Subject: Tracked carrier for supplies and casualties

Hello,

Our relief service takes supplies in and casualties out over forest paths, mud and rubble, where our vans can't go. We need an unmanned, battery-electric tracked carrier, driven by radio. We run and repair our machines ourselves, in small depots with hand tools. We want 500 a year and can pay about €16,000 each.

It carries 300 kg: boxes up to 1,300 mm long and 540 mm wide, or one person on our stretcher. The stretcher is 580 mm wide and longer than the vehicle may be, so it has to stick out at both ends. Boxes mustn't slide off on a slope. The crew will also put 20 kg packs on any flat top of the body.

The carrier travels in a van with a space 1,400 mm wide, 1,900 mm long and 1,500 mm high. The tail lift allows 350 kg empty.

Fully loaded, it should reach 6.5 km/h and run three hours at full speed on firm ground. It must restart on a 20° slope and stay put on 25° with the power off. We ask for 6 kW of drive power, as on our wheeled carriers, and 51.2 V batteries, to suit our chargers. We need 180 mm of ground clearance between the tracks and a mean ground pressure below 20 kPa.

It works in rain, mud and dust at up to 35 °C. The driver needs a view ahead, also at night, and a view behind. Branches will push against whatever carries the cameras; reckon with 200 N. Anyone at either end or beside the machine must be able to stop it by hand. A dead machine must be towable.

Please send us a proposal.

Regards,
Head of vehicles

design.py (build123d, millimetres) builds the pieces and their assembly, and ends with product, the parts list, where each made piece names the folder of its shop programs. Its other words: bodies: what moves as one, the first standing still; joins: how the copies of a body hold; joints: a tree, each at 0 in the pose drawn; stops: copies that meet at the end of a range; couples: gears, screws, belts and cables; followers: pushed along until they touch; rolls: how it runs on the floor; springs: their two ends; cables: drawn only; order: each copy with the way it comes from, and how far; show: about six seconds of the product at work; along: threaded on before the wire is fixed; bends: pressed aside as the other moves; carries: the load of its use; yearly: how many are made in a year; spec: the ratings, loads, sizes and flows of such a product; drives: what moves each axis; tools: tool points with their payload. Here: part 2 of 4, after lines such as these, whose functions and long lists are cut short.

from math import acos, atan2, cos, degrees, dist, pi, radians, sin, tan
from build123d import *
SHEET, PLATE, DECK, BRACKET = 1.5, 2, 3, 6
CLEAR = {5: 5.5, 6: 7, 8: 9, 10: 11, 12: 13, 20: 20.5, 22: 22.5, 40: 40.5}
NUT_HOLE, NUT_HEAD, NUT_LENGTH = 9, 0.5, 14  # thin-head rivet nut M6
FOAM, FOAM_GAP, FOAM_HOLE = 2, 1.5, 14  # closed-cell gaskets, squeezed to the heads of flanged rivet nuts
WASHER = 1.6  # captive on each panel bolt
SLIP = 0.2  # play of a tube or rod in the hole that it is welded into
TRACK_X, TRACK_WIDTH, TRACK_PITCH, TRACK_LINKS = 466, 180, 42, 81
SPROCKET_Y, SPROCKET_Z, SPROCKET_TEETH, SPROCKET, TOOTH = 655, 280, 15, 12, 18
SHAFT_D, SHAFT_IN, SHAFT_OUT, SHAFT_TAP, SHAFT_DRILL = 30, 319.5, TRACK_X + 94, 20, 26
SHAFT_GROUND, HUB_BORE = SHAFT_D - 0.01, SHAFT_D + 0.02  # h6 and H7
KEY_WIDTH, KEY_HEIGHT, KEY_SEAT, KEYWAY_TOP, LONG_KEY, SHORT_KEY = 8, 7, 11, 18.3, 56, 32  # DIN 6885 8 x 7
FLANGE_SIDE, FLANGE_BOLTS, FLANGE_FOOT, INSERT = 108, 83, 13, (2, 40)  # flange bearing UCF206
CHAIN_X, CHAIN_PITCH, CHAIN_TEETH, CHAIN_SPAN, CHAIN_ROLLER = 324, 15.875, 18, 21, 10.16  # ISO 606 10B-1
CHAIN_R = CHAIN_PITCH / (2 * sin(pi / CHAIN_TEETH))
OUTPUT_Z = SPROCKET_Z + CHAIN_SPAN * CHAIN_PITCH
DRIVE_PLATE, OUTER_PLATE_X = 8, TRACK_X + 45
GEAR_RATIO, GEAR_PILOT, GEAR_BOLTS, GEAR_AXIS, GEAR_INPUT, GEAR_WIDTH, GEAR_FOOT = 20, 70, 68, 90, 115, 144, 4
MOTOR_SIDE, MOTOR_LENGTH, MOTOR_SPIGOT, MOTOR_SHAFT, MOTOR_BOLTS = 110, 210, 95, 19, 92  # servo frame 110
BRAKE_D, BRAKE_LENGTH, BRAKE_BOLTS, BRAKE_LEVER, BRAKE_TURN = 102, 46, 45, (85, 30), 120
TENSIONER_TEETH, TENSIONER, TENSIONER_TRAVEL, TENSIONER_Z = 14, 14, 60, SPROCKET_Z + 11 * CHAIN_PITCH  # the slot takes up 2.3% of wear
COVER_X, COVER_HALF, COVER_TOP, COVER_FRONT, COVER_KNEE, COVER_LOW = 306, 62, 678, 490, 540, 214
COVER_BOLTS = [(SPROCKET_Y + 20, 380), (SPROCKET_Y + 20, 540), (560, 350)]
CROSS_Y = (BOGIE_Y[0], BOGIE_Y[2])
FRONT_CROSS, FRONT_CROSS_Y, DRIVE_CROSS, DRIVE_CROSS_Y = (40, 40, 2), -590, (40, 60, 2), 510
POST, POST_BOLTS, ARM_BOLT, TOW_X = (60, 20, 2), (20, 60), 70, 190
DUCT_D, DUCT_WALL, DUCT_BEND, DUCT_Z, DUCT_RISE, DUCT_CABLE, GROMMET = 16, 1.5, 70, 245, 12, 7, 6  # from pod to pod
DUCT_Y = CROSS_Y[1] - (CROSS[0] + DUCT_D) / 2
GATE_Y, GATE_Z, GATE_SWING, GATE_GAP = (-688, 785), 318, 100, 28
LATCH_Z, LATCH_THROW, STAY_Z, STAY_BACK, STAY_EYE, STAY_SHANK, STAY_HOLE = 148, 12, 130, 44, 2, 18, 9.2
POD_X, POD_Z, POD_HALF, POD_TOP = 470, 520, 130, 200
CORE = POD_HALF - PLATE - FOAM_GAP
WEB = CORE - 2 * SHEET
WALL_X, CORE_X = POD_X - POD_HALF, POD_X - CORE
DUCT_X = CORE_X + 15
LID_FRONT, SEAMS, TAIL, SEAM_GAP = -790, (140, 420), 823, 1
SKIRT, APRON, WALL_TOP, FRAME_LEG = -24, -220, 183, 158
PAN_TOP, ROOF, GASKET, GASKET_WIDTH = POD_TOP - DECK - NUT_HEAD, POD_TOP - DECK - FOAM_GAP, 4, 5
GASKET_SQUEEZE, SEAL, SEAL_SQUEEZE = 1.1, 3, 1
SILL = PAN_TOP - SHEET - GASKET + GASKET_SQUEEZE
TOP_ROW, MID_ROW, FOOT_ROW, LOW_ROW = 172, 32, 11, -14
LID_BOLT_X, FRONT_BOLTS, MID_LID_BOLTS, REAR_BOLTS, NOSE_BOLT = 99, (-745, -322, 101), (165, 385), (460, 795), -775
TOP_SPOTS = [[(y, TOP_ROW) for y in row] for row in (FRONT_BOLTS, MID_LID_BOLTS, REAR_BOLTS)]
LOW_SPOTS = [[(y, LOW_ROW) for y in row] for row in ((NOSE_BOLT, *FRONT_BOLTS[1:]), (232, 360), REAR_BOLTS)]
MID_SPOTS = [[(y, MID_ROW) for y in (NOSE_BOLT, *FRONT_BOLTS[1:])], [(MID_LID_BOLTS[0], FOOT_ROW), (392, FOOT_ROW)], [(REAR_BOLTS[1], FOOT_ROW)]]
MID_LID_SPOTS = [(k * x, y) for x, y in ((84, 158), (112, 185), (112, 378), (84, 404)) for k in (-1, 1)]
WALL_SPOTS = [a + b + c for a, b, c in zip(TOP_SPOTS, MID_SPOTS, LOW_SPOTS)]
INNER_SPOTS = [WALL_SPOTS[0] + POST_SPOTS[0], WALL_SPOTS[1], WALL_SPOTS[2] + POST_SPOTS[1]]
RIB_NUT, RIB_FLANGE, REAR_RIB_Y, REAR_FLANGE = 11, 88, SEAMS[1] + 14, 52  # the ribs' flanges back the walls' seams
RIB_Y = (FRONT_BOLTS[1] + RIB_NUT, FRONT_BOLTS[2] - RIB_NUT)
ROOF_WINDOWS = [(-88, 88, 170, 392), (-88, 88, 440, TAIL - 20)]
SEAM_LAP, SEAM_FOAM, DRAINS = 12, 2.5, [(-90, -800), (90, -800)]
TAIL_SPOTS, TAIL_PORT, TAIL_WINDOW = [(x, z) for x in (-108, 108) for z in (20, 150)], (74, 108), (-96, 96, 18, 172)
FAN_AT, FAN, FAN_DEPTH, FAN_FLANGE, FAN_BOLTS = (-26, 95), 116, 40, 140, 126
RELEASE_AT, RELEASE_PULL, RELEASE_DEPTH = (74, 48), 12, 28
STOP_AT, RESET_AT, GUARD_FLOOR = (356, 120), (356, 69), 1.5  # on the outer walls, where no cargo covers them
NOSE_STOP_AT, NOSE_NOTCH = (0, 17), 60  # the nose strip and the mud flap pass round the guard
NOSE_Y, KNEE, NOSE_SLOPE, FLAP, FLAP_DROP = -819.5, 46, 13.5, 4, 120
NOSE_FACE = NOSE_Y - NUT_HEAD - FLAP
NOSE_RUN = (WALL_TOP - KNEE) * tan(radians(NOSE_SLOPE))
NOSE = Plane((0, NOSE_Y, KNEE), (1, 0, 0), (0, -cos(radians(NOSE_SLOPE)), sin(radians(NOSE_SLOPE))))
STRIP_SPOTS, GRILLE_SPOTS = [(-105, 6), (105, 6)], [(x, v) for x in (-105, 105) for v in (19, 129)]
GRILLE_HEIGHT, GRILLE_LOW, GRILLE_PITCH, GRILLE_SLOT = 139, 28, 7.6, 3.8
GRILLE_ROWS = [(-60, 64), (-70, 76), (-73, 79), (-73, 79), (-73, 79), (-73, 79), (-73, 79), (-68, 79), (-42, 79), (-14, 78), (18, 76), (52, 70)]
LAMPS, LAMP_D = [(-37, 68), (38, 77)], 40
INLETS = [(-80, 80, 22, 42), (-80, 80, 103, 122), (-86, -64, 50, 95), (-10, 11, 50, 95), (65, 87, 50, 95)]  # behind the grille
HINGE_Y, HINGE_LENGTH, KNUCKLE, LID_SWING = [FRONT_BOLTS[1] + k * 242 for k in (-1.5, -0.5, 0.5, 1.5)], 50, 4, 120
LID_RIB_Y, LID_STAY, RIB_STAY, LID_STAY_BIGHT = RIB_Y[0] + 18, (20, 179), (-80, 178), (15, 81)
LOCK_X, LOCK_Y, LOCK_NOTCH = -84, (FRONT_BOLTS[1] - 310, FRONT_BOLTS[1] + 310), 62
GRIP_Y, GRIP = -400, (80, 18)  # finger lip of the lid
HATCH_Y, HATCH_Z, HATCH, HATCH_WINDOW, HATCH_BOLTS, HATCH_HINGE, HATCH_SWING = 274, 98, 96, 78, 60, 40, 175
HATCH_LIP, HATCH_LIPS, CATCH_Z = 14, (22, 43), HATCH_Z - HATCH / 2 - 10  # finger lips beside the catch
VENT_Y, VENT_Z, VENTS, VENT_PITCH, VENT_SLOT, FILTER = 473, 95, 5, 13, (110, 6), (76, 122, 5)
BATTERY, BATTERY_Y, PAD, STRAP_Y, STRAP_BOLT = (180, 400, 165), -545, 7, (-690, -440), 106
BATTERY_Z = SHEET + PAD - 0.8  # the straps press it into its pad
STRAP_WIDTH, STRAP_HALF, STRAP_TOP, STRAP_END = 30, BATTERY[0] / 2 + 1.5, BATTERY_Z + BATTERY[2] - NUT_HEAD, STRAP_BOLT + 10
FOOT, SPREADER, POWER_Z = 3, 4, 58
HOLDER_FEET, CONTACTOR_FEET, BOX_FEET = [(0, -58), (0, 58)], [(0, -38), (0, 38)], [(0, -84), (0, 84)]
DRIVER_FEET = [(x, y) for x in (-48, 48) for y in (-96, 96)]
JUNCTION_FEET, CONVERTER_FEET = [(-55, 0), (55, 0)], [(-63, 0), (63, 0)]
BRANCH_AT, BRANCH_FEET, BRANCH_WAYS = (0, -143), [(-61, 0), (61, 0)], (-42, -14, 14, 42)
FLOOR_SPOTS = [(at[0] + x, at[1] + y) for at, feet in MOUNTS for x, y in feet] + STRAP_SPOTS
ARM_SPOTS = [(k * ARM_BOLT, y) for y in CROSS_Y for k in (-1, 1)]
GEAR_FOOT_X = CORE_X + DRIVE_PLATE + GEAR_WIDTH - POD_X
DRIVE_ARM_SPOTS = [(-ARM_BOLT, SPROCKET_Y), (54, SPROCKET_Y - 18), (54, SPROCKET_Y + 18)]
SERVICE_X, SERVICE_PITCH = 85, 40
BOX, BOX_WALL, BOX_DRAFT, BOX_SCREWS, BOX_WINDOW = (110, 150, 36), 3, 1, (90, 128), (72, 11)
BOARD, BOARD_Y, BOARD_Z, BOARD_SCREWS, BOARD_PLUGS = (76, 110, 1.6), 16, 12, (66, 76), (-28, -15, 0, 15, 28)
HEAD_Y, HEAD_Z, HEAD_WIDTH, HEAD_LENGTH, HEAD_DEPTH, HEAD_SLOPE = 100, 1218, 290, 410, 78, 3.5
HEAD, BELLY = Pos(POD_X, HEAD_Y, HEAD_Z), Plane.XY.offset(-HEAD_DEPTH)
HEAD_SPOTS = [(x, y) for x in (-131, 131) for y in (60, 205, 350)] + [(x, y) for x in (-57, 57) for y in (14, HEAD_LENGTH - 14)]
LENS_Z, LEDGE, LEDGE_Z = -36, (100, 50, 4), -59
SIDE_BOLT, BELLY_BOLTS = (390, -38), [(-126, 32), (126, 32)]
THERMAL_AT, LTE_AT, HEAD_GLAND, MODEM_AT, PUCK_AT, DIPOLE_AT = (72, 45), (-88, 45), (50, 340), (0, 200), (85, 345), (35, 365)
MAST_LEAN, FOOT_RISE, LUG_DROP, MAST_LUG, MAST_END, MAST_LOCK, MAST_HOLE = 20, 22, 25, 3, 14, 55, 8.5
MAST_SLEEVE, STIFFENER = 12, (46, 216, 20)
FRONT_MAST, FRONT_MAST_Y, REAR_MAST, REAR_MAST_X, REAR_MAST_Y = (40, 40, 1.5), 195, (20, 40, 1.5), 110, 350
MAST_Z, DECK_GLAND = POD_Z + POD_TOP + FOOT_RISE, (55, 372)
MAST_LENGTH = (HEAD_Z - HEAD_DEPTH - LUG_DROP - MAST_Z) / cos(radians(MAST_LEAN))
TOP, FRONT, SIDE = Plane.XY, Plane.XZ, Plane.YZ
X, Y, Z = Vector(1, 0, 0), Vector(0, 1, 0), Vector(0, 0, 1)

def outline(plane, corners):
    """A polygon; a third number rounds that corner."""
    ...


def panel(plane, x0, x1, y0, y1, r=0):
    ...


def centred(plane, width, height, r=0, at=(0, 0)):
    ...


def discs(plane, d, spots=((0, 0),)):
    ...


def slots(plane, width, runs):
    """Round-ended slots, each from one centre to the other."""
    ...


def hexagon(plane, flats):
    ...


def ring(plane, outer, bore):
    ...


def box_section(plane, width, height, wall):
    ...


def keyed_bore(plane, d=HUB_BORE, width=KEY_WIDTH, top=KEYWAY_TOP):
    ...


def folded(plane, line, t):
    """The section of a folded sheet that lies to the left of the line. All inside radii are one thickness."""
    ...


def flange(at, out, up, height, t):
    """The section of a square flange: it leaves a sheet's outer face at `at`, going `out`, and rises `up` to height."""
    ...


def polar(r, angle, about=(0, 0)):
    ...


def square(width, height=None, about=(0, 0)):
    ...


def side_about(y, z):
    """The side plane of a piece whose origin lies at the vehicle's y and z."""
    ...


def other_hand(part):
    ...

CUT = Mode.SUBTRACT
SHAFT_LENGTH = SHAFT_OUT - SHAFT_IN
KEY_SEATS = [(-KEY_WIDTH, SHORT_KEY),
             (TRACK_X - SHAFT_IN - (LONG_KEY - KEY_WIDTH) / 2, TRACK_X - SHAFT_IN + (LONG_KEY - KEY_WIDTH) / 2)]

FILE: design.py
def make_drive_shaft():
    with BuildPart() as p:
        extrude(discs(TOP, SHAFT_GROUND), SHAFT_LENGTH)
        chamfer(p.edges().filter_by(GeomType.CIRCLE), 1)
        extrude(slots(SIDE.offset(KEY_SEAT), KEY_WIDTH, [((0, a), (0, b)) for a, b in KEY_SEATS]), KEY_HEIGHT, mode=CUT)
        extrude(slots(SIDE.offset(-KEY_SEAT), KEY_WIDTH, [[(0, z) for z in KEY_SEATS[0]]]), -KEY_HEIGHT, mode=CUT)
        extrude(discs(TOP, 6.8), SHAFT_DRILL, mode=CUT)
        extrude(discs(TOP, 8), SHAFT_TAP, mode=CUT)
    return p.part


def make_long_key():
    with BuildPart() as p:
        with BuildSketch(SIDE):
            SlotOverall(LONG_KEY, KEY_WIDTH, rotation=90)
        extrude(amount=KEY_HEIGHT)
    return p.part


def make_short_key():
    """Two to a chain wheel, square-ended: 93 MPa on their flanks at peak torque."""
    with BuildPart() as p:
        extrude(centred(SIDE, KEY_WIDTH, SHORT_KEY), KEY_HEIGHT)
    return p.part


def make_flange_bearing():
    with BuildPart() as p:
        extrude(centred(TOP, FLANGE_SIDE, FLANGE_SIDE, 12), FLANGE_FOOT)
        extrude(discs(TOP, 76), 31)
        extrude(discs(TOP, 42.1), 31, mode=CUT)
        extrude(discs(TOP, 56), 3, mode=CUT)
        extrude(discs(TOP, 12, square(FLANGE_BOLTS)), FLANGE_FOOT, mode=CUT)
    return p.part


def make_bearing_insert():
    with BuildPart() as p:
        extrude(ring(TOP.offset(INSERT[0]), 42, SHAFT_D), INSERT[1] - INSERT[0])
        extrude(discs(SIDE, 6, [(0, 35.5)]), 21, mode=CUT)
    return p.part


def make_bearing_cap():
    with BuildPart() as p:
        revolve(outline(FRONT, [(38, 0), (39.5, 0), (39.5, 10), (27, 24, 6), (0, 24), (0, 22.5), (26, 22.5, 5), (38, 9.5)]), Axis.Z)
    return p.part


def chain_teeth(teeth):
    r = CHAIN_PITCH / (2 * sin(pi / teeth))
    with BuildSketch() as sketch:
        Circle(r + 4)
        with PolarLocations(r, teeth):
            Circle(CHAIN_ROLLER / 2 + 0.05, mode=CUT)
            Polygon((-1.5, -4.8), (5, -7.6), (5, 7.6), (-1.5, 4.8), align=None, mode=CUT)
    return sketch.sketch


def make_chain_wheel():
    with BuildPart() as p:
        extrude(chain_teeth(CHAIN_TEETH), CHAIN_X - SHAFT_IN, both=True)
        extrude(discs(TOP, 48), CORE_X + DRIVE_PLATE + INSERT[0] - CHAIN_X)
        for plane in (TOP, TOP.rotated((0, 0, 180))):
            extrude(keyed_bore(plane), 40, both=True, mode=CUT)
    return p.part


def make_chain():
    step, rise = 360 / CHAIN_TEETH, CHAIN_SPAN * CHAIN_PITCH
    half = [(CHAIN_R, k * CHAIN_PITCH) for k in range(CHAIN_SPAN)] + [polar(CHAIN_R, k * step, (0, rise)) for k in range(CHAIN_TEETH // 2)]
    pins = half + [(-y, rise - z) for y, z in half]
    links = list(zip(pins, pins[1:] + pins[:1]))
    with BuildPart() as p:
        extrude(discs(SIDE, CHAIN_ROLLER, pins), 4.9, both=True)
        for k in (-1, 1):
            extrude(slots(SIDE.offset(k * 4.9), 14, links[::2]), k * 1.8)
            extrude(slots(SIDE.offset(k * 6.7), 13, links[1::2]), k * 1.8)
    return p.part


def make_chain_idler():
    with BuildPart() as p:
        extrude(chain_teeth(TENSIONER_TEETH), CHAIN_X - SHAFT_IN, both=True)
        extrude(discs(TOP, 26.1), TENSIONER, both=True, mode=CUT)
    return p.part


def make_chain_idler_race():
    with BuildPart() as p:
        extrude(ring(TOP, 26, 12.1), TENSIONER / 2, both=True)
    return p.part


def make_left_chain_cover():
    """It drops over the chain, down to the chain pan."""
    side, inset = side_about(SPROCKET_Y, SPROCKET_Z), 2 * SHEET
    rim = [(SPROCKET_Y + COVER_HALF - inset, COVER_LOW), (SPROCKET_Y + COVER_HALF - inset, COVER_TOP - inset),
           (SPROCKET_Y - COVER_HALF, COVER_TOP - inset), (COVER_FRONT + inset, COVER_KNEE), (COVER_FRONT + inset, POD_Z + APRON)]
    chin = DRIVE_CROSS_Y + DRIVE_CROSS[0] / 2 + inset
    with BuildPart() as p:
        extrude(outline(side, rim + [(chin, POD_Z + APRON, 3), (chin, COVER_LOW, 3)]), SHEET)
        for a, b in zip(rim, rim[1:]):
            start, end = side.from_local_coords(a), side.from_local_coords(b)
            way = (end - start).normalized()
            extrude(flange(start + way * SHEET, way.cross(X), X, WALL_X - COVER_X - 0.5, SHEET), dist(a, b) - 2 * SHEET, dir=way)
        extrude(discs(side, CLEAR[6], COVER_BOLTS), SHEET, mode=CUT)
    return p.part


def make_right_chain_cover():
    return other_hand(make_left_chain_cover())


INPUT_FACE = Plane((-GEAR_INPUT, 0, GEAR_AXIS), Y, X)  # on the gearbox, whose z is its output axis
OUTPUT_END = SHAFT_IN - CORE_X - DRIVE_PLATE


def make_gearbox_case():
    with BuildPart() as p:
        extrude(discs(TOP, 114), 16)
        extrude(discs(TOP, 90), 36)
        extrude(discs(TOP, GEAR_PILOT), -4)
        extrude(outline(TOP.offset(36), [(-100, -45), (-50, -62, 20), (62, -62, 40), (62, 62, 40), (-50, 62, 20), (-100, 45)]), GEAR_WIDTH - 36)
        extrude(centred(INPUT_FACE, MOTOR_SIDE, MOTOR_SIDE, 8), 16)
        extrude(discs(TOP.offset(48), 108), 78, mode=CUT)
        extrude(discs(TOP, 40.1), 138, mode=CUT)
        extrude(discs(TOP.offset(3), 56), -8, mode=CUT)
        extrude(discs(INPUT_FACE, 35.1), 70, mode=CUT)
        extrude(discs(INPUT_FACE.offset(19.9), 48.2), 14.2, mode=CUT)
        extrude(discs(INPUT_FACE, MOTOR_SPIGOT + 0.05), 4, mode=CUT)
        extrude(discs(INPUT_FACE, 8, square(MOTOR_BOLTS)), 15, mode=CUT)
        extrude(discs(TOP, 8, square(GEAR_BOLTS)), 16, mode=CUT)
        extrude(discs(TOP.offset(GEAR_WIDTH), 8, square(GEAR_BOLTS)), -16, mode=CUT)
    return p.part


def make_gearbox_output():
    with BuildPart() as p:
        revolve(outline(FRONT, [(0, OUTPUT_END), (SHAFT_D / 2, OUTPUT_END), (SHAFT_D / 2, INSERT[0]), (20, INSERT[0]), (20, 58), (50, 58),
                                (50, GEAR_AXIS - 18), (20, GEAR_AXIS - 18), (20, 137.9), (0, 137.9)]), Axis.Z)
        for k in (-1, 1):
            extrude(slots(SIDE.offset(k * KEY_SEAT), KEY_WIDTH, [[(0, OUTPUT_END + z) for z in KEY_SEATS[0]]]), k * KEY_HEIGHT, mode=CUT)
        extrude(discs(TOP.offset(OUTPUT_END), 8), SHAFT_TAP, mode=CUT)
    return p.part


def make_gearbox_input():
    with BuildPart() as p:
        extrude(discs(TOP.offset(5), 35), 80)
        extrude(discs(TOP.offset(20), 48), 14)
        extrude(keyed_bore(TOP, MOTOR_SHAFT + 0.02, 6, 12.3), 42, mode=CUT)
    return p.part


GEAR_FOOT_BOLTS = [(k * GEAR_BOLTS / 2, OUTPUT_Z - GEAR_BOLTS / 2 - POD_Z) for k in (-1, 1)]


def make_gearbox_foot():
    with BuildPart() as p:
        extrude(folded(FRONT, [(0, GEAR_FOOT_BOLTS[0][1] + 13), (0, 0), (42, 0)], GEAR_FOOT), GEAR_BOLTS / 2 + 12, both=True)
        extrude(discs(SIDE, CLEAR[8], GEAR_FOOT_BOLTS), GEAR_FOOT, mode=CUT)
        extrude(discs(TOP, CLEAR[6], [(x - GEAR_FOOT_X, y - SPROCKET_Y) for x, y in DRIVE_ARM_SPOTS[1:]]), GEAR_FOOT, mode=CUT)
    return p.part


BRAKE_SPOTS = [polar(BRAKE_BOLTS, a) for a in (90, 210, 330)]


def make_motor_stator():
    """z runs along the shaft from the flange; the terminal box lies toward -y."""
    back = TOP.offset(-MOTOR_LENGTH)
    with BuildPart() as p:
        extrude(centred(TOP, MOTOR_SIDE, MOTOR_SIDE, 8), -MOTOR_LENGTH)
        for corner in square(MOTOR_SIDE):
            extrude(centred(back, 36, 36, 7, corner), MOTOR_LENGTH - 12, mode=CUT)
        with BuildSketch(back.offset(15)):  # cooling fins
            with PolarLocations(MOTOR_SIDE / 2, 4):
                with GridLocations(0, 9, 1, 7):
                    Rectangle(20, 6)
        extrude(amount=MOTOR_LENGTH - 35, mode=CUT)
        extrude(discs(TOP, MOTOR_SPIGOT), 3)
        extrude(panel(back.offset(15), -37, 37, -MOTOR_SIDE / 2 - 26, 10 - MOTOR_SIDE / 2), 50)
        extrude(discs(TOP.offset(-22), 61), 44 - MOTOR_LENGTH, mode=CUT)
        extrude(discs(back, MOTOR_SHAFT + 0.1), MOTOR_LENGTH + 3, mode=CUT)
        extrude(discs(TOP, CLEAR[8], square(MOTOR_BOLTS)), -12, mode=CUT)
        extrude(discs(back, 5, BRAKE_SPOTS), 12, mode=CUT)
    return p.part


def make_motor_rotor():
    tail = TOP.offset(-MOTOR_LENGTH - 20)
    with BuildPart() as p:
        extrude(discs(tail, MOTOR_SHAFT), MOTOR_LENGTH + 60)
        extrude(discs(TOP.offset(-22.1), 60), 44.2 - MOTOR_LENGTH)
        extrude(panel(TOP.offset(8), 0, 12, -3, 3), 30)
        extrude(panel(tail, 0, 12, -3, 3), 18)
    return p.part


def make_brake_body():
    with BuildPart() as p:
        extrude(ring(TOP, BRAKE_D, 30), -BRAKE_LENGTH)
        extrude(discs(FRONT.offset(BRAKE_LEVER[0]), 8, [(0, -BRAKE_LEVER[1])]), BRAKE_D / 2 - 2 - BRAKE_LEVER[0])  # release lever
        extrude(discs(TOP, 78), -14, mode=CUT)
        extrude(discs(TOP, CLEAR[5], BRAKE_SPOTS), -BRAKE_LENGTH, mode=CUT)
    return p.part


def make_brake_disc():
    with BuildPart() as p:
        extrude(discs(TOP.offset(-0.2), 76), -13.6)
        extrude(keyed_bore(TOP, MOTOR_SHAFT + 0.02, 6, 12.3), -14, mode=CUT)
    return p.part


# ---------------------------------------------------------------- pods

def channel(y, top, low):
    """The section of a floor or top frame, with both legs folded down."""
    return folded(FRONT.offset(-y), [(CORE, low), (CORE, top), (-CORE, top), (-CORE, low)], SHEET)


def lid_spots(row):
    return [(k * LID_BOLT_X, y) for y in row for k in (-1, 1)]


def make_left_pod_floor():
    with BuildPart() as p:
        extrude(channel(TAIL, 0, SKIRT), TAIL - NOSE_Y - SHEET)
        for y in CROSS_Y:
            extrude(centred(TOP, 9, POST[0] + 2, 1, (-CORE, y)), SKIRT, mode=CUT)
        extrude(centred(TOP, 2 * DRIVE_PLATE + 2, 114, 1, (-CORE, SPROCKET_Y)), SKIRT, mode=CUT)
        extrude(discs(TOP, DUCT_D + 1, [(DUCT_X - POD_X, DUCT_Y)]), -SHEET, mode=CUT)
        extrude(discs(TOP, 5, DRAINS), -SHEET, mode=CUT)
        extrude(discs(TOP, NUT_HOLE, FLOOR_SPOTS), -SHEET, mode=CUT)
        extrude(discs(TOP, CLEAR[6], ARM_SPOTS + DRIVE_ARM_SPOTS), -SHEET, mode=CUT)
        extrude(discs(SIDE, NUT_HOLE, sum(LOW_SPOTS, [])), CORE, both=True, mode=CUT)
    return p.part


def make_right_pod_floor():
    return other_hand(make_left_pod_floor())


def make_left_nose():
    slope = Plane((0, 0, KNEE), X, NOSE.z_dir)
    with BuildPart() as p:
        extrude(folded(SIDE, [(NOSE_RUN, WALL_TOP), (0, KNEE), (0, SKIRT)], SHEET), WEB, both=True)
        for k in (-1, 1):
            extrude(flange((k * WEB, 0, 2), X * k, Y, NOSE_BOLT - NOSE_Y + 12, SHEET), KNEE - 5, dir=Z)
        extrude(discs(SIDE, NUT_HOLE, [(NOSE_BOLT - NOSE_Y, MID_ROW)]), CORE, both=True, mode=CUT)
        extrude(discs(FRONT, NUT_HOLE, STRIP_SPOTS), -SHEET, mode=CUT)
        extrude(discs(FRONT, CLEAR[22], [NOSE_STOP_AT]), -SHEET, mode=CUT)
        extrude(discs(slope, NUT_HOLE, GRILLE_SPOTS), DECK, both=True, mode=CUT)
        extrude(discs(slope, CLEAR[LAMP_D], LAMPS), DECK, both=True, mode=CUT)
        for inlet in INLETS:
            extrude(panel(slope, *inlet, 4), DECK, both=True, mode=CUT)
    return p.part


def make_right_nose():
    return other_hand(make_left_nose())


def make_nose_filter():
    with BuildPart() as p:
        extrude(panel(TOP, PLATE - POD_HALF, POD_HALF - PLATE, 2, GRILLE_HEIGHT), FLAP / 2, both=True)
        extrude(discs(TOP, LAMP_D + 9, LAMPS), FLAP, both=True, mode=CUT)
        extrude(discs(TOP, FOAM_HOLE, GRILLE_SPOTS), FLAP, both=True, mode=CUT)
    return p.part


def rib(top, t, reach, window, nuts):
    """A bulkhead with a flange toward -y behind each wall."""
    half = CORE - 2 * t
    with BuildPart() as p:
        extrude(panel(FRONT, -half, half, 0, top - SHEET), t)
        for k in (-1, 1):
            extrude(flange((k * half, 0, 1), X * k, -Y, reach, t), FRAME_LEG - 2, dir=Z)
        extrude(panel(FRONT, *window, 4), t, mode=CUT)
        extrude(discs(SIDE, NUT_HOLE, nuts), CORE, both=True, mode=CUT)
    return p.part


def make_front_rib():
    with BuildPart() as p:
        add(rib(SILL, SHEET, RIB_FLANGE, (-108, 108, 12, 168), [(-RIB_NUT, MID_ROW), (RIB_Y[1] - MID_LID_BOLTS[0], FOOT_ROW)]))
        extrude(discs(FRONT, CLEAR[6], [(k * RIB_STAY[0], RIB_STAY[1]) for k in (-1, 1)]), SHEET, mode=CUT)
    return p.part


def make_rear_rib():
    """Open at the top, where the motor is lowered through it; it leads the air along the motor's fins."""
    return rib(ROOF, PLATE, REAR_FLANGE, (-92, 92, 25, 2 * POD_TOP), [(MID_SPOTS[1][1][0] - REAR_RIB_Y, FOOT_ROW)])


def make_tail_rib():
    with BuildPart() as p:
        add(rib(ROOF, PLATE, 40, TAIL_WINDOW, [(REAR_BOLTS[1] - TAIL, FOOT_ROW)]))
        extrude(discs(FRONT, NUT_HOLE, TAIL_SPOTS), PLATE, mode=CUT)
    return p.part


LID_Y = FRONT_BOLTS[1]
SILL_LENGTH = 2 * (SEAMS[0] - LID_Y)
LID_WINDOW = (2 * CORE - 40, SILL_LENGTH - 36, 8, (0, LID_Y))


def make_lid_frame():
    with BuildPart() as p:
        extrude(channel(SEAMS[0], SILL, FRAME_LEG), SILL_LENGTH)
        extrude(panel(TOP.offset(SILL), 1 - WEB, WEB - 1, SEAMS[0], SEAMS[0] + SEAM_LAP), -SHEET)  # laps under the rear frame
        extrude(centred(TOP.offset(SILL), *LID_WINDOW), -SHEET, mode=CUT)
        extrude(discs(SIDE, NUT_HOLE, TOP_SPOTS[0]), CORE, both=True, mode=CUT)
    return p.part


def make_lid_gasket():
    """Soft and narrow: 80 N squeezes it."""
    width, length = LID_WINDOW[0] + 22, LID_WINDOW[1] + 22
    with BuildPart() as p:
        extrude(centred(TOP, width, length, 11), GASKET)
        extrude(centred(TOP, width - 2 * GASKET_WIDTH, length - 2 * GASKET_WIDTH, 11 - GASKET_WIDTH), GASKET, mode=CUT)
    return p.part


def make_seam_strip():
    with BuildPart() as p:
        extrude(panel(TOP, 1 - WEB, WEB - 1, 2 * SEAM_GAP, SEAM_LAP), SEAM_FOAM)
    return p.part


def gasket(edge, *openings):
    with BuildPart() as p:
        extrude(edge, FOAM / 2, both=True)
        for opening in openings:
            extrude(opening, FOAM, both=True, mode=CUT)
    return p.part


ROOF_SPOTS = MID_LID_SPOTS + lid_spots(REAR_BOLTS)
TAIL_FACE = TAIL + FOAM_GAP + PLATE


def make_roof_gasket():
    return gasket(panel(TOP, -POD_HALF, POD_HALF, SEAMS[0] + SEAM_GAP, TAIL_FACE), *[panel(TOP, *window, 8) for window in ROOF_WINDOWS],
                  discs(TOP, FOAM_HOLE, ROOF_SPOTS))


def make_rear_frame():
    """The bar between its windows lies under the seam of the two lids."""
    top = TOP.offset(ROOF)
    with BuildPart() as p:
        extrude(channel(TAIL, ROOF, FRAME_LEG), TAIL - SEAMS[0] - SEAM_GAP)
        for window in ROOF_WINDOWS:
            extrude(panel(top, *window, 8), -SHEET, mode=CUT)
        extrude(discs(top, NUT_HOLE, ROOF_SPOTS), -SHEET, mode=CUT)
        extrude(discs(SIDE, NUT_HOLE, TOP_SPOTS[1] + TOP_SPOTS[2]), CORE, both=True, mode=CUT)
    return p.part


def wall(corners, spots, *openings):
    with BuildPart() as p:
        extrude(outline(SIDE, corners), PLATE / 2, both=True)
        for opening in (discs(SIDE, CLEAR[6], spots), *openings):
            extrude(opening, SHEET, both=True, mode=CUT)
    return p.part


def front_wall_corners(low, radius):
    seam = SEAMS[0] - SEAM_GAP
    return [(NOSE_FACE, low, radius), (seam, low, 2), (seam, WALL_TOP), (NOSE_FACE + NOSE_RUN, WALL_TOP), (NOSE_FACE, KNEE)]


def wall_corners(front, rear, low):
    return [(front + SEAM_GAP, low, 2), (rear - SEAM_GAP, low, 2), (rear - SEAM_GAP, ROOF), (front + SEAM_GAP, ROOF)]


def latch_holes(y, inward):
    z = GATE_Z + LATCH_Z - POD_Z
    return discs(SIDE, CLEAR[10], [(y, z)]), discs(SIDE, CLEAR[6], [(y + inward * STAY_BACK, z)])


def vent_slots():
    reach = (VENT_SLOT[0] - VENT_SLOT[1]) / 2
    return slots(SIDE, VENT_SLOT[1], [[(VENT_Y + (k - (VENTS - 1) / 2) * VENT_PITCH, VENT_Z + end) for end in (-reach, reach)] for k in range(VENTS)])


def make_outer_front_wall():
    return wall(front_wall_corners(SKIRT, 2), WALL_SPOTS[0])


def make_outer_middle_wall():
    return wall(wall_corners(*SEAMS, SKIRT), WALL_SPOTS[1], centred(SIDE, HATCH_WINDOW, HATCH_WINDOW, 6, (HATCH_Y, HATCH_Z)),
                discs(SIDE, 8.2, [(HATCH_Y, CATCH_Z)]), discs(SIDE, CLEAR[22], [STOP_AT, RESET_AT]))


def make_outer_rear_wall():
    return wall(wall_corners(SEAMS[1], TAIL + SEAM_GAP, SKIRT), WALL_SPOTS[2], vent_slots())


def make_skirt_strip():
    """It presses the outer walls' lower edges onto their gaskets."""
    return wall([(NOSE_FACE, SKIRT, 2), (TAIL, SKIRT, 2), (TAIL, 0, 2), (NOSE_FACE, 0, 2)], sum(LOW_SPOTS, []))

def make_inner_front_wall():
    return wall(front_wall_corners(APRON, 80), INNER_SPOTS[0], *latch_holes(GATE_Y[0], 1))


def make_inner_middle_wall():
    return wall(wall_corners(*SEAMS, APRON), INNER_SPOTS[1])


CHAIN_WAY = (SPROCKET_Y - 46, SPROCKET_Y + 46, OUTPUT_Z + 44 - POD_Z)


def make_inner_rear_wall():
    (front, rear, top), step = CHAIN_WAY, TENSIONER_Z + 22 - POD_Z
    chain_way = outline(SIDE, [(545, 2 * APRON), (rear, 2 * APRON), (rear, top, 4), (front, top, 4), (front, step, 6), (545, step, 10)])
    return wall(wall_corners(SEAMS[1], TAIL + SEAM_GAP, APRON), INNER_SPOTS[2], chain_way, vent_slots(), *latch_holes(GATE_Y[1], -1))


GASKET_SILL, GASKET_HEAD = -3, FRAME_LEG + 2


def make_front_wall_gasket():
    """Open toward the nose filter."""
    front, rear, nose, rib_back = LID_Y - SILL_LENGTH / 2, SEAMS[0] - SEAM_GAP, NOSE_BOLT + 11, RIB_Y[1] + 2
    edge = [(NOSE_Y + 3, SKIRT), (rear, SKIRT), (rear, WALL_TOP), (front, WALL_TOP), (front, GASKET_HEAD), (rib_back, GASKET_HEAD),
            (rib_back, GASKET_SILL), (nose, GASKET_SILL), (nose, KNEE - 3), (NOSE_Y + 3, KNEE - 3)]
    return gasket(outline(SIDE, edge), discs(SIDE, FOAM_HOLE, [spot for spot in WALL_SPOTS[0] if spot != MID_SPOTS[0][1]]))


def make_middle_wall_gasket():
    return gasket(panel(SIDE, SEAMS[0] + SEAM_GAP, SEAMS[1] - SEAM_GAP, SKIRT, ROOF),
                  panel(SIDE, RIB_Y[1] + RIB_FLANGE, REAR_RIB_Y - REAR_FLANGE, GASKET_SILL, GASKET_HEAD), discs(SIDE, FOAM_HOLE, WALL_SPOTS[1]))


def rear_wall_gasket(*arch):
    """arch: the corners (y, z) by which it passes round the chain way."""
    front, rear, margin = SEAMS[1] + SEAM_GAP, TAIL - 1, 10
    sides = [margin * k for k in (-1, -1, 1, 1)]
    window = [(REAR_RIB_Y - 2, GASKET_SILL), *[(y + side, max(z + margin, GASKET_SILL)) for (y, z), side in zip(arch, sides)],
              (TAIL - 40, GASKET_SILL), (TAIL - 40, GASKET_HEAD), (REAR_RIB_Y - 2, GASKET_HEAD)]
    return gasket(outline(SIDE, [(front, SKIRT), *arch, (rear, SKIRT), (rear, ROOF), (front, ROOF)]), outline(SIDE, window),
                  discs(SIDE, FOAM_HOLE, WALL_SPOTS[2]))


def make_outer_rear_gasket():
    return rear_wall_gasket()


def make_inner_rear_gasket():
    front, rear, top = CHAIN_WAY
    return rear_wall_gasket((front, SKIRT), (front, top), (rear, top), (rear, SKIRT))


def make_tail_plate():
    with BuildPart() as p:
        extrude(panel(FRONT, -POD_HALF, POD_HALF, SKIRT, ROOF, 2), PLATE / 2, both=True)
        for opening in (discs(FRONT, CLEAR[6], TAIL_SPOTS), discs(FRONT, CLEAR[22], [TAIL_PORT]), discs(FRONT, CLEAR[20], [RELEASE_AT]),
                        centred(FRONT, FAN + 1, FAN + 1, 8, FAN_AT), discs(FRONT, CLEAR[5], square(FAN_BOLTS, about=FAN_AT))):
            extrude(opening, PLATE, both=True, mode=CUT)
    return p.part


def make_tail_gasket():
    return gasket(panel(FRONT, -POD_HALF, POD_HALF, -SHEET, ROOF), panel(FRONT, *TAIL_WINDOW, 4), discs(FRONT, FOAM_HOLE, TAIL_SPOTS))


def make_grille():
    rows = [[(x, GRILLE_LOW + k * GRILLE_PITCH) for x in ends] for k, ends in enumerate(GRILLE_ROWS)]
    with BuildPart() as p:
        extrude(panel(TOP, -POD_HALF, POD_HALF, 0, GRILLE_HEIGHT, 2), PLATE / 2, both=True)
        extrude(slots(TOP, GRILLE_SLOT, rows), PLATE, both=True, mode=CUT)
        extrude(discs(TOP, CLEAR[6], GRILLE_SPOTS), PLATE, both=True, mode=CUT)
    return p.part


def make_nose_strip():
    with BuildPart() as p:
        extrude(panel(FRONT, -POD_HALF, POD_HALF, SKIRT - 2, KNEE, 2), PLATE)
        extrude(discs(FRONT, CLEAR[6], STRIP_SPOTS), PLATE, mode=CUT)
        extrude(slots(FRONT, NOSE_NOTCH, [(NOSE_STOP_AT, (NOSE_STOP_AT[0], POD_TOP))]), PLATE, mode=CUT)
    return p.part


def make_mud_flap():
    half, low = WEB - 1, SKIRT - FLAP_DROP
    with BuildPart() as p:
        extrude(outline(FRONT, [(-half, low, 12), (half, low, 12), (half, KNEE - 2), (-half, KNEE - 2)]), FLAP)
        extrude(discs(FRONT, 12.4, STRIP_SPOTS), FLAP, mode=CUT)
        extrude(slots(FRONT, NOSE_NOTCH, [(NOSE_STOP_AT, (NOSE_STOP_AT[0], POD_TOP))]), FLAP, mode=CUT)
    return p.part


def make_left_lid_pan():
    top, drop, half = TOP.offset(PAN_TOP), PAN_TOP - WALL_TOP - SEAM_GAP, POD_HALF - 2 * SHEET
    front, rear = LID_FRONT + 2 * SHEET, SEAMS[0] - SEAM_GAP
    with BuildPart() as p:
        extrude(panel(top, -half, half, front, rear), -SHEET)
        for k in (-1, 1):
            extrude(flange((k * half, rear, PAN_TOP), X * k, -Z, drop, SHEET), rear - front - SHEET, dir=-Y)
        extrude(flange((SHEET - half, front, PAN_TOP), -Y, -Z, drop, SHEET), 2 * (half - SHEET), dir=X)
        extrude(discs(top, NUT_HOLE, lid_spots(FRONT_BOLTS)), -SHEET, mode=CUT)
        extrude(discs(top, CLEAR[22], [(LOCK_X, y) for y in LOCK_Y]), -SHEET, mode=CUT)
    return p.part


def make_right_lid_pan():
    return other_hand(make_left_lid_pan())


def make_lid_rib():
    top = PAN_TOP - SHEET
    with BuildPart() as p:
        extrude(outline(FRONT, [(-100, top), (-100, top - 8), (-40, top - 26), (70, top - 26), (100, top - 12), (100, top)]), DECK / 2, both=True)
        extrude(discs(FRONT, CLEAR[6], [LID_STAY]), DECK, both=True, mode=CUT)
    return p.part


def lid(front, rear, spots, *openings):
    with BuildPart() as p:
        extrude(panel(TOP, -POD_HALF, POD_HALF, front, rear, 3), DECK / 2, both=True)
        for opening in (discs(TOP, CLEAR[6], spots), *openings):
            extrude(opening, DECK, both=True, mode=CUT)
    return p.part


def make_deck_plate():
    with BuildPart() as p:
        add(lid(LID_FRONT, SEAMS[0] - 2 * SEAM_GAP, lid_spots(FRONT_BOLTS), slots(TOP, LOCK_NOTCH, [((LOCK_X - 4, y), (-2 * POD_HALF, y)) for y in LOCK_Y])))
        extrude(centred(TOP, 2 * GRIP[1], GRIP[0], 10, (-POD_HALF, GRIP_Y)), DECK / 2, both=True)
    return p.part


def make_middle_lid(*openings):
    return lid(SEAMS[0] + 2 * SEAM_GAP, SEAMS[1] - 2 * SEAM_GAP, MID_LID_SPOTS, *openings)


def make_mast_base():
    return make_middle_lid(discs(TOP, CLEAR[20], [DECK_GLAND]))


def make_rear_lid():
    return lid(SEAMS[1] + 2 * SEAM_GAP, TAIL_FACE, lid_spots(REAR_BOLTS))


def fixed_leaf(length, reach, stopped):
    """The pin lies along y; the leaf hangs below it. A heel on each end knuckle may stop the moving leaf."""
    heel = [polar(along, 90 - LID_SWING, polar(PLATE - KNUCKLE, -LID_SWING)) for along in (3, 7)]
    with BuildPart() as p:
        extrude(panel(FRONT, -KNUCKLE, PLATE - KNUCKLE, -reach, 0), length / 2, both=True)
        extrude(discs(FRONT, 2 * KNUCKLE - 0.4), length / 2, both=True)
        if stopped:
            extrude(outline(FRONT, [(-3, 0), *heel, (-3, -8)]), length / 2, both=True)
        extrude(outline(FRONT, [(-5, 5), (-5, -4.5), (-2, -4.5), (-2, -15), (12, -15), (12, 5)]), length / 6 + 0.1, both=True, mode=CUT)
        extrude(discs(FRONT, 4), length / 2, both=True)
    return p.part


def moving_leaf(length, reach, crank):
    back = crank - KNUCKLE
    with BuildPart() as p:
        extrude(panel(FRONT, back, back + PLATE, 4.5, reach), length / 2, both=True)
        extrude(panel(FRONT, back, back + PLATE, 1, 5), length / 6, both=True)
        extrude(discs(FRONT, 2 * KNUCKLE - 0.4), length / 6, both=True)
        extrude(discs(FRONT, 4.1), length, both=True, mode=CUT)
    return p.part


def make_lock_body():
    """Its origin lies on the lid pan's top."""
    with BuildPart() as p:
        extrude(hexagon(TOP.offset(-SHEET), 27), -9)
        extrude(discs(TOP.offset(-SHEET), 22), SHEET + 7)
        extrude(discs(TOP, 14.1), 20, both=True, mode=CUT)
    return p.part


def make_lock_cam():
    grip = SILL - SHEET - PAN_TOP
    with BuildPart() as p:
        extrude(discs(TOP.offset(2), 14), -13)
        extrude(centred(TOP, 8, 8), 7)
        extrude(outline(FRONT, [(9, -10.6), (-17, -10.6), (-21, grip), (-34, grip), (-34, grip - 3), (-22.5, grip - 3), (-18.5, -13.6), (9, -13.6)]), 13, both=True)
        for k in (-1, 1):  # ramps of 11 degrees draw the lid down
            extrude(outline(SIDE.offset(-19), [(k * 2, grip), (k * 14, grip), (k * 14, grip - 2.3)]), -16, mode=CUT)
    return p.part


def make_lock_ring():
    with BuildPart() as p:
        revolve(outline(FRONT, [(11, 0), (21, 0), (20, 8, 2), (11, 8)]), Axis.Z)
    return p.part


def make_hatch():
    """Its lower edge is turned out on each side of the catch, as a finger lip."""
    edge = -HATCH / 2
    lip = [(-SHEET / 2, edge + 4), (-SHEET / 2, edge - 4), polar(HATCH_LIP, -30, (-SHEET / 2, edge - 4))]
    with BuildPart() as p:
        extrude(centred(SIDE, HATCH, HATCH, 5), SHEET / 2, both=True)
        for y in (-HATCH_LIPS[0], HATCH_LIPS[1]):
            extrude(folded(FRONT.offset(-y), lip, SHEET), HATCH_LIPS[1] - HATCH_LIPS[0])
        extrude(discs(SIDE, CLEAR[5], square(HATCH_BOLTS)), SHEET, both=True, mode=CUT)
    return p.part


HATCH_FACE = SEAL - SEAL_SQUEEZE + SHEET


def make_catch_stud():
    return panel_part(8, 8, [(7, 0), (7, HATCH_FACE - 0.1), (3, HATCH_FACE - 0.1), (3, HATCH_FACE + 3.6), (5, HATCH_FACE + 3.6), (5, HATCH_FACE + 5), (0, HATCH_FACE + 5)])


def make_catch_lever():
    """Its nose, toward +x, has a ramp on each side that presses the hatch onto its seal."""
    face = TOP.offset(HATCH_FACE)
    with BuildPart() as p:
        extrude(slots(face, 14, [((-15, 0), (11, 0))]), 3.5)
        extrude(slots(face, 3, [((-20, 0), (-8, 0))]), 12)
        extrude(discs(face, 6.1), 3.5, mode=CUT)
        for k in (-1, 1):
            extrude(outline(SIDE.offset(7), [(k * 1.5, HATCH_FACE), (k * 8, HATCH_FACE), (k * 8, HATCH_FACE + 1.8)]), 12, mode=CUT)
    return p.part


def make_hatch_backing():
    with BuildPart() as p:
        extrude(centred(SIDE, HATCH_WINDOW - 4, HATCH_WINDOW - 4, 5), DECK / 2, both=True)
        extrude(discs(SIDE, CLEAR[5], square(HATCH_BOLTS)), DECK, both=True, mode=CUT)
    return p.part


def make_hatch_seal():
    with BuildPart() as p:
        extrude(centred(SIDE, HATCH - 2, HATCH - 2, 6), SEAL / 2, both=True)
        extrude(centred(SIDE, HATCH - 12, HATCH - 12, 3), SEAL, both=True, mode=CUT)
    return p.part


def make_vent_filter():
    with BuildPart() as p:
        extrude(centred(SIDE, *FILTER[:2], 4), FILTER[2] / 2, both=True)
    return p.part


# ---------------------------------------------------------------- inside the pods

def make_service_bracket():
    with BuildPart() as p:
        extrude(folded(FRONT, [(0, HATCH_Z + 36), (0, 0), (30, 0)], PLATE), 48, both=True)
        extrude(discs(SIDE, CLEAR[22], [(k * SERVICE_PITCH / 2, HATCH_Z) for k in (-1, 1)]), PLATE, mode=CUT)
    return p.part


TRAY_HOLES = [(k * ARM_BOLT, CROSS_Y[0] - BATTERY_Y) for k in (-1, 1)]


def make_battery_tray():
    half = BATTERY[1] / 2 + 0.5 + SHEET
    with BuildPart() as p:
        extrude(folded(SIDE, [(-half, 28), (-half, 0), (half, 0), (half, 28)], SHEET), BATTERY[0] / 2 - 2, both=True)
        extrude(discs(TOP, 22, TRAY_HOLES), SHEET, mode=CUT)
        extrude(centred(TOP, 100, 320, 15), SHEET, mode=CUT)
    return p.part


def make_battery_pad():
    with BuildPart() as p:
        extrude(centred(TOP, BATTERY[0] - 4, BATTERY[1] - 4, 4), PAD)
        extrude(discs(TOP, 22, TRAY_HOLES), PAD, mode=CUT)
        extrude(centred(TOP, 100, 320, 15), PAD, mode=CUT)
    return p.part


def make_battery_strap():
    half, top, end = STRAP_HALF, STRAP_TOP, STRAP_END
    with BuildPart() as p:
        extrude(folded(FRONT, [(-end, 0), (-half, 0), (-half, top), (half, top), (half, 0), (end, 0)], SHEET), STRAP_WIDTH / 2, both=True)
        extrude(discs(TOP, CLEAR[6], [(-STRAP_BOLT, 0), (STRAP_BOLT, 0)]), SHEET, mode=CUT)
    return p.part


def make_battery():
    with BuildPart() as p:
        extrude(centred(TOP, *BATTERY[:2], 6), BATTERY[2])
        extrude(discs(FRONT.offset(-BATTERY[1] / 2), 20, [(k * 60, POWER_Z - BATTERY_Z) for k in (-1, 1)]), -12)
        for y in (-60, 60):  # carrying handles
            extrude(folded(FRONT.offset(-y), [(-60, BATTERY[2] - 2), (-45, BATTERY[2] + 16), (45, BATTERY[2] + 16), (60, BATTERY[2] - 2)], PLATE), 12, both=True)
    return p.part


def make_heat_spreader():
    """It lies flat on the floor in thermal paste; its holes clear the rivet nuts' heads."""
    with BuildPart() as p:
        extrude(centred(TOP, 128, 216, 6), SPREADER)
        extrude(discs(TOP, 13, DRIVER_FEET), SPREADER, mode=CUT)
    return p.part


def footed(size, feet, posts=(), fins=0, sockets=()):
    """A bought electric unit: a case on a bolting flange, with terminal posts, cooling fins and keyed sockets on top."""
    width, length = (max(side, 2 * max(foot[i] for foot in feet) + 16) for i, side in enumerate(size[:2]))
    top = TOP.offset(size[2])
    with BuildPart() as p:
        extrude(centred(TOP, width, length, 4), FOOT)
        extrude(centred(TOP, *size[:2], 4), size[2])
        extrude(discs(TOP, CLEAR[6], feet), FOOT, mode=CUT)
        if posts:
            extrude(discs(top, 10, posts), 20)
        for k in range(fins):
            extrude(centred(top, 3, size[1] / 2, 0, ((k - (fins - 1) / 2) * 9, 0)), 8)
        for spot in sockets:
            extrude(centred(top, 9, 12, 0, spot), 8)
    return p.part


JUNCTION_WAYS = [(k - 4) * 10 for k in range(9)]


def make_motor_controller():
    return footed((120, 172, 42), DRIVER_FEET, [(-40, -70), (40, -70), (-30, 70), (0, 70), (30, 70)], 7, square(96, 50))


def make_holder(*sockets):
    return footed((40, 96, 46), HOLDER_FEET, [(0, -30), (0, 30)], 0, sockets)


def make_branch_fuses():
    return footed((104, 24, 26), BRANCH_FEET, (), 0, [(x, 0) for x in BRANCH_WAYS])


def make_contactor():
    return footed((56, 56, 58), CONTACTOR_FEET, [(-15, 0), (15, 0)], 0, [(0, 20), (0, -20)])


def make_converter():
    return footed((108, 70, 30), CONVERTER_FEET, (), 5, [(x, y) for x in (-42, 42) for y in (-20, 20)])


def make_junction():
    return footed((92, 24, 26), JUNCTION_FEET, (), 0, [(x, 0) for x in JUNCTION_WAYS])


def make_computer():
    return footed((96, 148, 32), BOX_FEET, (), 7, square(80, 120))


def plug_window():
    return centred(FRONT.offset(BOX_WALL - BOX[1] / 2), *BOX_WINDOW, 2, (0, BOARD_Z + BOX_WINDOW[1] / 2))


def pillar_cores():
    with BuildPart() as p:
        extrude(discs(TOP, 8, square(*BOX_SCREWS)), BOX[2] - 14, taper=BOX_DRAFT)
    return p.part


def make_control_box():
    bosses, pillars = square(*BOARD_SCREWS, (0, BOARD_Y)), square(*BOX_SCREWS)
    with BuildPart() as p:
        extrude(centred(TOP, *BOX[:2], 6), BOX[2] - FOAM_GAP, taper=BOX_DRAFT)
        extrude(slots(TOP, 22, [BOX_FEET]), FOOT, taper=BOX_DRAFT)
        extrude(centred(TOP.offset(FOOT), BOX[0] - 2 * BOX_WALL, BOX[1] - 2 * BOX_WALL, 3), BOX[2], taper=-BOX_DRAFT, mode=CUT)
        extrude(discs(TOP, 11, pillars), BOX[2] - 12, taper=BOX_DRAFT)
        extrude(discs(TOP, 8, pillars), BOX[2], taper=BOX_DRAFT)
        add(pillar_cores(), mode=CUT)
        extrude(discs(TOP, 7, bosses), BOARD_Z, taper=BOX_DRAFT)
        extrude(discs(TOP.offset(BOX[2]), 2.5, pillars), -BOX[2], taper=BOX_DRAFT / 2, mode=CUT)
        extrude(discs(TOP.offset(BOARD_Z), 2.4, bosses), PLATE - BOARD_Z, taper=BOX_DRAFT / 2, mode=CUT)
        extrude(plug_window(), -2 * BOX_WALL, mode=CUT)
        extrude(discs(TOP, CLEAR[6], BOX_FEET), FOOT, mode=CUT)
    return p.part


def make_control_lid():
    with BuildPart() as p:
        extrude(centred(TOP, *BOX[:2], 6), PLATE)
        extrude(discs(TOP, 3.4, square(*BOX_SCREWS)), PLATE, mode=CUT)
    return p.part


def make_control_gasket():
    """The box's pillars set its squeeze."""
    return gasket(centred(TOP, *BOX[:2], 6), centred(TOP, BOX[0] - 2 * GASKET_WIDTH, BOX[1] - 2 * GASKET_WIDTH, 2))


def make_plug_seal():
    """It shuts the box's window round the cables."""
    return gasket(centred(TOP, BOX_WINDOW[0] + 12, BOX_WINDOW[1] + 12, 2), discs(TOP, 5, [(x, 1) for x in BOARD_PLUGS]))


def make_control_board():
    with BuildPart() as p:
        extrude(centred(TOP, *BOARD[:2]), BOARD[2])
        extrude(discs(TOP, 3.2, square(*BOARD_SCREWS)), BOARD[2], mode=CUT)
    return p.part


# ---------------------------------------------------------------- mast

def mast_post(section, holes):
    with BuildPart() as p:
        extrude(box_section(TOP.offset(-MAST_END), *section), holes[-1] + 2 * MAST_END)
        extrude(discs(SIDE, MAST_SLEEVE + SLIP, [(0, z) for z in holes]), section[0], both=True, mode=CUT)
    return p.part


def make_front_post():
    return mast_post(FRONT_MAST, (0, MAST_LOCK, MAST_LENGTH))


def make_rear_post():
    return mast_post(REAR_MAST, (0, MAST_LENGTH))


def make_mast_stiffener():
    half, depth = STIFFENER[0] / 2, STIFFENER[2]
    with BuildPart() as p:
        extrude(folded(FRONT, [(-half, 0), (-half, -depth), (half, -depth), (half, 0)], PLATE), STIFFENER[1] / 2, both=True)
    return p.part


def lug(rise):
    with BuildPart() as p:
        extrude(outline(SIDE, [(-18, -rise), (18, -rise), (13, 13, 11), (-13, 13, 11)]), MAST_LUG / 2, both=True)
        extrude(discs(SIDE, MAST_HOLE), MAST_LUG, both=True, mode=CUT)
    return p.part


def make_foot_lug():
    return lug(FOOT_RISE)


def make_head_lug():
    return lug(LUG_DROP)


def make_foot_cheek():
    with BuildPart() as p:
        extrude(outline(SIDE, [(-28, -FOOT_RISE), (45, -FOOT_RISE), (34, 68, 10), (0, 68, 10)]), MAST_LUG / 2, both=True)
        extrude(discs(SIDE, MAST_HOLE, [(0, 0), polar(MAST_LOCK, 90 - MAST_LEAN)]), MAST_LUG, both=True, mode=CUT)
    return p.part


def make_mast_head():
    half, inset, rise = HEAD_WIDTH / 2 - 2 * PLATE, 3 * PLATE, HEAD_LENGTH * tan(radians(HEAD_SLOPE))
    low, reach = inset - HEAD_DEPTH, HEAD_WIDTH / 2 - PLATE - 0.5
    with BuildPart() as p:
        extrude(folded(SIDE, [(0, 0), (0, -HEAD_DEPTH), (HEAD_LENGTH, -HEAD_DEPTH), (HEAD_LENGTH, rise)], PLATE), half - PLATE, both=True)
        extrude(panel(BELLY, -half, half, 2 * PLATE, HEAD_LENGTH - 2 * PLATE), PLATE)
        for k in (-1, 1):
            extrude(flange((k * half, inset, -HEAD_DEPTH), X * k, Z, inset, PLATE), HEAD_LENGTH - 2 * inset, dir=Y)
            extrude(outline(SIDE.offset(k * HEAD_WIDTH / 2), [(0, 0), (0, low), (HEAD_LENGTH, low), (HEAD_LENGTH, rise)]), -k * PLATE)
        for y, top, way in ((0, 0, -1), (HEAD_LENGTH, rise, 1)):  # the end walls reach out to the corner seams
            extrude(panel(FRONT.offset(-y), -reach, reach, low, top), way * PLATE)
        extrude(discs(FRONT, CLEAR[22], [(0, LENS_Z)]), -PLATE, mode=CUT)
        extrude(discs(BELLY, CLEAR[20], [THERMAL_AT, LTE_AT, HEAD_GLAND]), PLATE, mode=CUT)
        extrude(discs(BELLY, NUT_HOLE, [(x, MODEM_AT[1] + y) for x, y in BOX_FEET]), PLATE, mode=CUT)
        extrude(discs(BELLY, CLEAR[6], BELLY_BOLTS), PLATE, mode=CUT)
        extrude(discs(SIDE.offset(-HEAD_WIDTH / 2), CLEAR[6], [SIDE_BOLT]), PLATE, mode=CUT)
    return p.part


def make_head_rim():
    with BuildPart() as p:
        extrude(panel(TOP, PLATE - HEAD_WIDTH / 2, HEAD_WIDTH / 2 - PLATE, PLATE + 0.2, HEAD_LENGTH - PLATE + 0.4, 1), -PLATE)
        extrude(centred(TOP, HEAD_WIDTH - 52, HEAD_LENGTH - 52, 10, (0, HEAD_LENGTH / 2)), -PLATE, mode=CUT)
        extrude(discs(TOP, NUT_HOLE, HEAD_SPOTS), -PLATE, mode=CUT)
    return p.part


def make_head_gasket():
    middle = (0, HEAD_LENGTH / 2)
    return gasket(centred(TOP, HEAD_WIDTH, HEAD_LENGTH, 2, middle), centred(TOP, HEAD_WIDTH - 52, HEAD_LENGTH - 52, 10, middle), discs(TOP, FOAM_HOLE, HEAD_SPOTS))


def make_head_lid():
    with BuildPart() as p:
        extrude(centred(TOP, HEAD_WIDTH, HEAD_LENGTH, 2, (0, HEAD_LENGTH / 2)), PLATE)
        extrude(discs(TOP, CLEAR[6], HEAD_SPOTS), PLATE, mode=CUT)
        extrude(discs(TOP, CLEAR[20], [PUCK_AT, DIPOLE_AT]), PLATE, mode=CUT)
    return p.part


def make_lens_ledge():
    with BuildPart() as p:
        extrude(outline(TOP, [(-LEDGE[0] / 2, 0), (-LEDGE[0] / 2, -LEDGE[1], 12), (LEDGE[0] / 2, -LEDGE[1], 12), (LEDGE[0] / 2, 0)]), LEDGE[2])
    return p.part


# ---------------------------------------------------------------- bought panel parts: the panel's face is z = 0

def panel_part(thread, length, head):
    with BuildPart() as p:
        revolve(outline(FRONT, [(0, -length), (thread / 2, -length), (thread / 2, 0), *head]), Axis.Z)
    return p.part


def make_lamp():
    with BuildPart() as p:
        add(panel_part(LAMP_D, 36, [(24, 0), (24, 3), (21, 3), (21, 1), (0, 1)]))
        with Locations((0, 0, 1), *[(*polar(13.5, k * 60), 1) for k in range(6)]):  # a lens on each LED
            Cone(6, 3, 2.5, align=(Align.CENTER, Align.CENTER, Align.MIN))
    return p.part


def make_camera():
    return panel_part(22, 36, [(14, 0), (14, 3), (10, 3), (9, 1), (6, 1), (3, 2.5), (0, 2.5)])


def make_stop_button():
    return panel_part(22, 40, [(15, 0), (15, 8), (9, 8), (9, 14), (20, 14), (20, 24, 6), (0, 24)])


def make_stop_guard():
    with BuildPart() as p:
        revolve(outline(FRONT, [(CLEAR[22] / 2, 0), (26, 0), (28, 28), (26, 28), (24, GUARD_FLOOR), (CLEAR[22] / 2, GUARD_FLOOR)]), Axis.Z)
    return p.part


def make_reset_button():
    return panel_part(22, 30, [(18, 0), (17, 10), (12, 10), (12, 7), (0, 7)])


def make_fan():
    """Its louvres slope toward +y, which is down."""
    with BuildPart() as p:
        extrude(centred(TOP, FAN_FLANGE, FAN_FLANGE, 6), DECK)
        extrude(centred(TOP.offset(12), FAN, FAN, 8), -12 - FAN_DEPTH)
        extrude(ring(TOP.offset(-2), FAN - 6, 44), 6 - FAN_DEPTH, mode=CUT)
        for k in range(4):
            extrude(outline(TOP.offset(-FAN_DEPTH), [polar(r, k * 90 + a) for r, a in ((24, 10), (54, 5), (54, 45), (54, 85), (24, 80))]), 4, mode=CUT)
        for k in range(9):
            low = 11 * k - 52
            extrude(outline(SIDE, [(low - 2, -3), (low + 5, -3), (low + 16, 13), (low + 9, 13)]), FAN / 2 - 8, both=True, mode=CUT)
        extrude(discs(TOP, CLEAR[5], square(FAN_BOLTS)), DECK, mode=CUT)
    return p.part


def make_release_body():
    with BuildPart() as p:
        add(panel_part(20, RELEASE_DEPTH, [(13, 0), (13, 4), (0, 4)]))
        extrude(discs(TOP.offset(4 - RELEASE_DEPTH), 12.1), RELEASE_PULL + 6, mode=CUT)
        extrude(discs(TOP.offset(4), 8.1), -20, mode=CUT)
    return p.part


def make_release_knob():
    foot = 4 - RELEASE_DEPTH
    with BuildPart() as p:
        revolve(outline(FRONT, [(0, foot), (6, foot), (6, foot + 6), (4, foot + 6), (4, 16), (0, 16)]), Axis.Z)
        extrude(slots(TOP.offset(16), 12, [((-17, 0), (17, 0))]), 8)
    return p.part


def make_charge_socket():
    return panel_part(22, 24, [(15, 0), (15, 3), (12, 3), (12, 16), (9, 16), (9, 5), (0, 5)])


def make_puck_antenna():
    return panel_part(20, 14, [(31, 0), (29, 8), (17, 16), (15, 24, 4), (0, 24)])


def make_dipole_antenna():
    with BuildPart() as p:
        add(panel_part(20, 14, [(13, 0), (13, 3), (4, 6), (2, 20), (2, 86), (0, 86)]))
        extrude(discs(FRONT, 3, [(0, 82)]), 36, both=True)
    return p.part


def make_thermal_camera():
    with BuildPart() as p:
        extrude(centred(TOP.offset(-6), 62, 66, 8), -60)
        extrude(discs(TOP, 44), -6)
        extrude(discs(TOP, 20), 14)
        extrude(ring(FRONT.offset(33).shift_origin((0, -33, -36)), 38, 28), 7)
    return p.part


def make_lte_antenna():
    with BuildPart() as p:
        extrude(centred(TOP, 42, 60, 8), -15)
        extrude(discs(TOP, 20), 14)
    return p.part


def make_isolator():
    with BuildPart() as p:
        extrude(centred(TOP, 44, 60, 6), -38)
        extrude(discs(TOP.offset(-38), 10, [(0, -16), (0, 16)]), -18)
        extrude(discs(TOP, 22), 14)
        extrude(centred(TOP.offset(14), 6, 20, 2), 20)
    return p.part


def make_gland():
    with BuildPart() as p:
        add(panel_part(20, 10, [(11, 0), (11, 24, 5), (0, 24)]))
        extrude(hexagon(TOP, 24), 5)
        extrude(hexagon(TOP.offset(9), 24), 9)
        extrude(discs(TOP, 10.2), 30, both=True, mode=CUT)
    return p.part


# ---------------------------------------------------------------- standard parts

FLATS = {5: 8, 6: 10, 8: 13, 10: 16, 12: 18, 16: 24}
HEAD_HEIGHT = {5: 3.5, 6: 4, 8: 5.3, 10: 6.4, 12: 7.5, 16: 10}
LOCK_NUT = {5: (4.7, 6.2), 6: (5.2, 7), 8: (6.8, 9.2), 10: (8.4, 11.4), 12: (10.8, 14.4)}
RING_STEP = 8.6  # a ball bearing's inner ring, over its bore


def bush(bore, outer, length):
    with BuildPart() as p:
        extrude(ring(TOP, outer, bore), length)
    return p.part


def dowel(d, length):
    with BuildPart() as p:
        extrude(discs(TOP, d), length)
    return p.part


def hex_bolt(d, length):
    with BuildPart() as p:
        extrude(hexagon(TOP, FLATS[d]), HEAD_HEIGHT[d])
        extrude(discs(TOP, d), -length)
    return p.part


def cap_screw(d, length, head, height, key):
    with BuildPart() as p:
        extrude(discs(TOP, head), height)
        extrude(discs(TOP, d), -length)
        extrude(hexagon(TOP.offset(height), key), -height / 2, mode=CUT)
    return p.part


def set_screw(length):
    with BuildPart() as p:
        extrude(discs(TOP, 6), -length)
        extrude(hexagon(TOP, 3), -2.3, mode=CUT)
    return p.part


def nut(d, flats, height):
    with BuildPart() as p:
        extrude(hexagon(TOP, flats), height)
        extrude(discs(TOP, d), height, mode=CUT)
    return p.part


def lock_nut(d):
    with BuildPart() as p:
        add(nut(d, FLATS[d], LOCK_NUT[d][0]))
        extrude(ring(TOP, FLATS[d] - 1, d), LOCK_NUT[d][1])
    return p.part


def make_panel_bolt():
    with BuildPart() as p:
        extrude(hexagon(TOP.offset(WASHER), FLATS[6]), HEAD_HEIGHT[6])
        extrude(discs(TOP, 13), WASHER)
        extrude(discs(TOP, 6), WASHER - 16)
    return p.part


def make_rivet_nut():
    with BuildPart() as p:
        extrude(ring(TOP, 12, 6), NUT_HEAD)
        extrude(ring(TOP, NUT_HOLE, 6), -NUT_LENGTH)
    return p.part


def make_flanged_rivet_nut():
    with BuildPart() as p:
        extrude(ring(TOP, 13, 6), FOAM_GAP)
        extrude(ring(TOP, NUT_HOLE, 6), -NUT_LENGTH)
    return p.part


# ---------------------------------------------------------------- putting it together

places, bodies = {}, {"frame": []}
joins, joints, stops, couples, followers, bends, springs, drives, rolling, cables = ([] for _ in range(10))
HALF_TURN = Rot(0, 0, 180)


def listed(things):
    return things if isinstance(things, list) else [things]


def aim(point, way):
    """A place whose z points along way."""
    way = Vector(way)
    return Plane(point, Y if abs(way.X) > 0.5 else X, way).location


def z_of(place):
    return Plane(place).z_dir


def xyz(v):
    return [round(c, 4) for c in Vector(v)]


def hand(s):
    return Rot(0, 0, 90 - 90 * s)


def pod(s, x=0, y=0, z=0):
    return Vector(s * (POD_X + x), y, POD_Z + z)


def gear(s, x, y, z):
    return Vector(s * (TRACK_X + x), y, z)


def joint(name, kind, on, at, axis, **more):
    joints.append({"name": name, "type": kind, "on": on, "moves": name, "at": xyz(at), "axis": xyz(axis), **more})


def stop(name, at, *between):
    stops.append({"joint": name, "at": at, "between": list(between)})
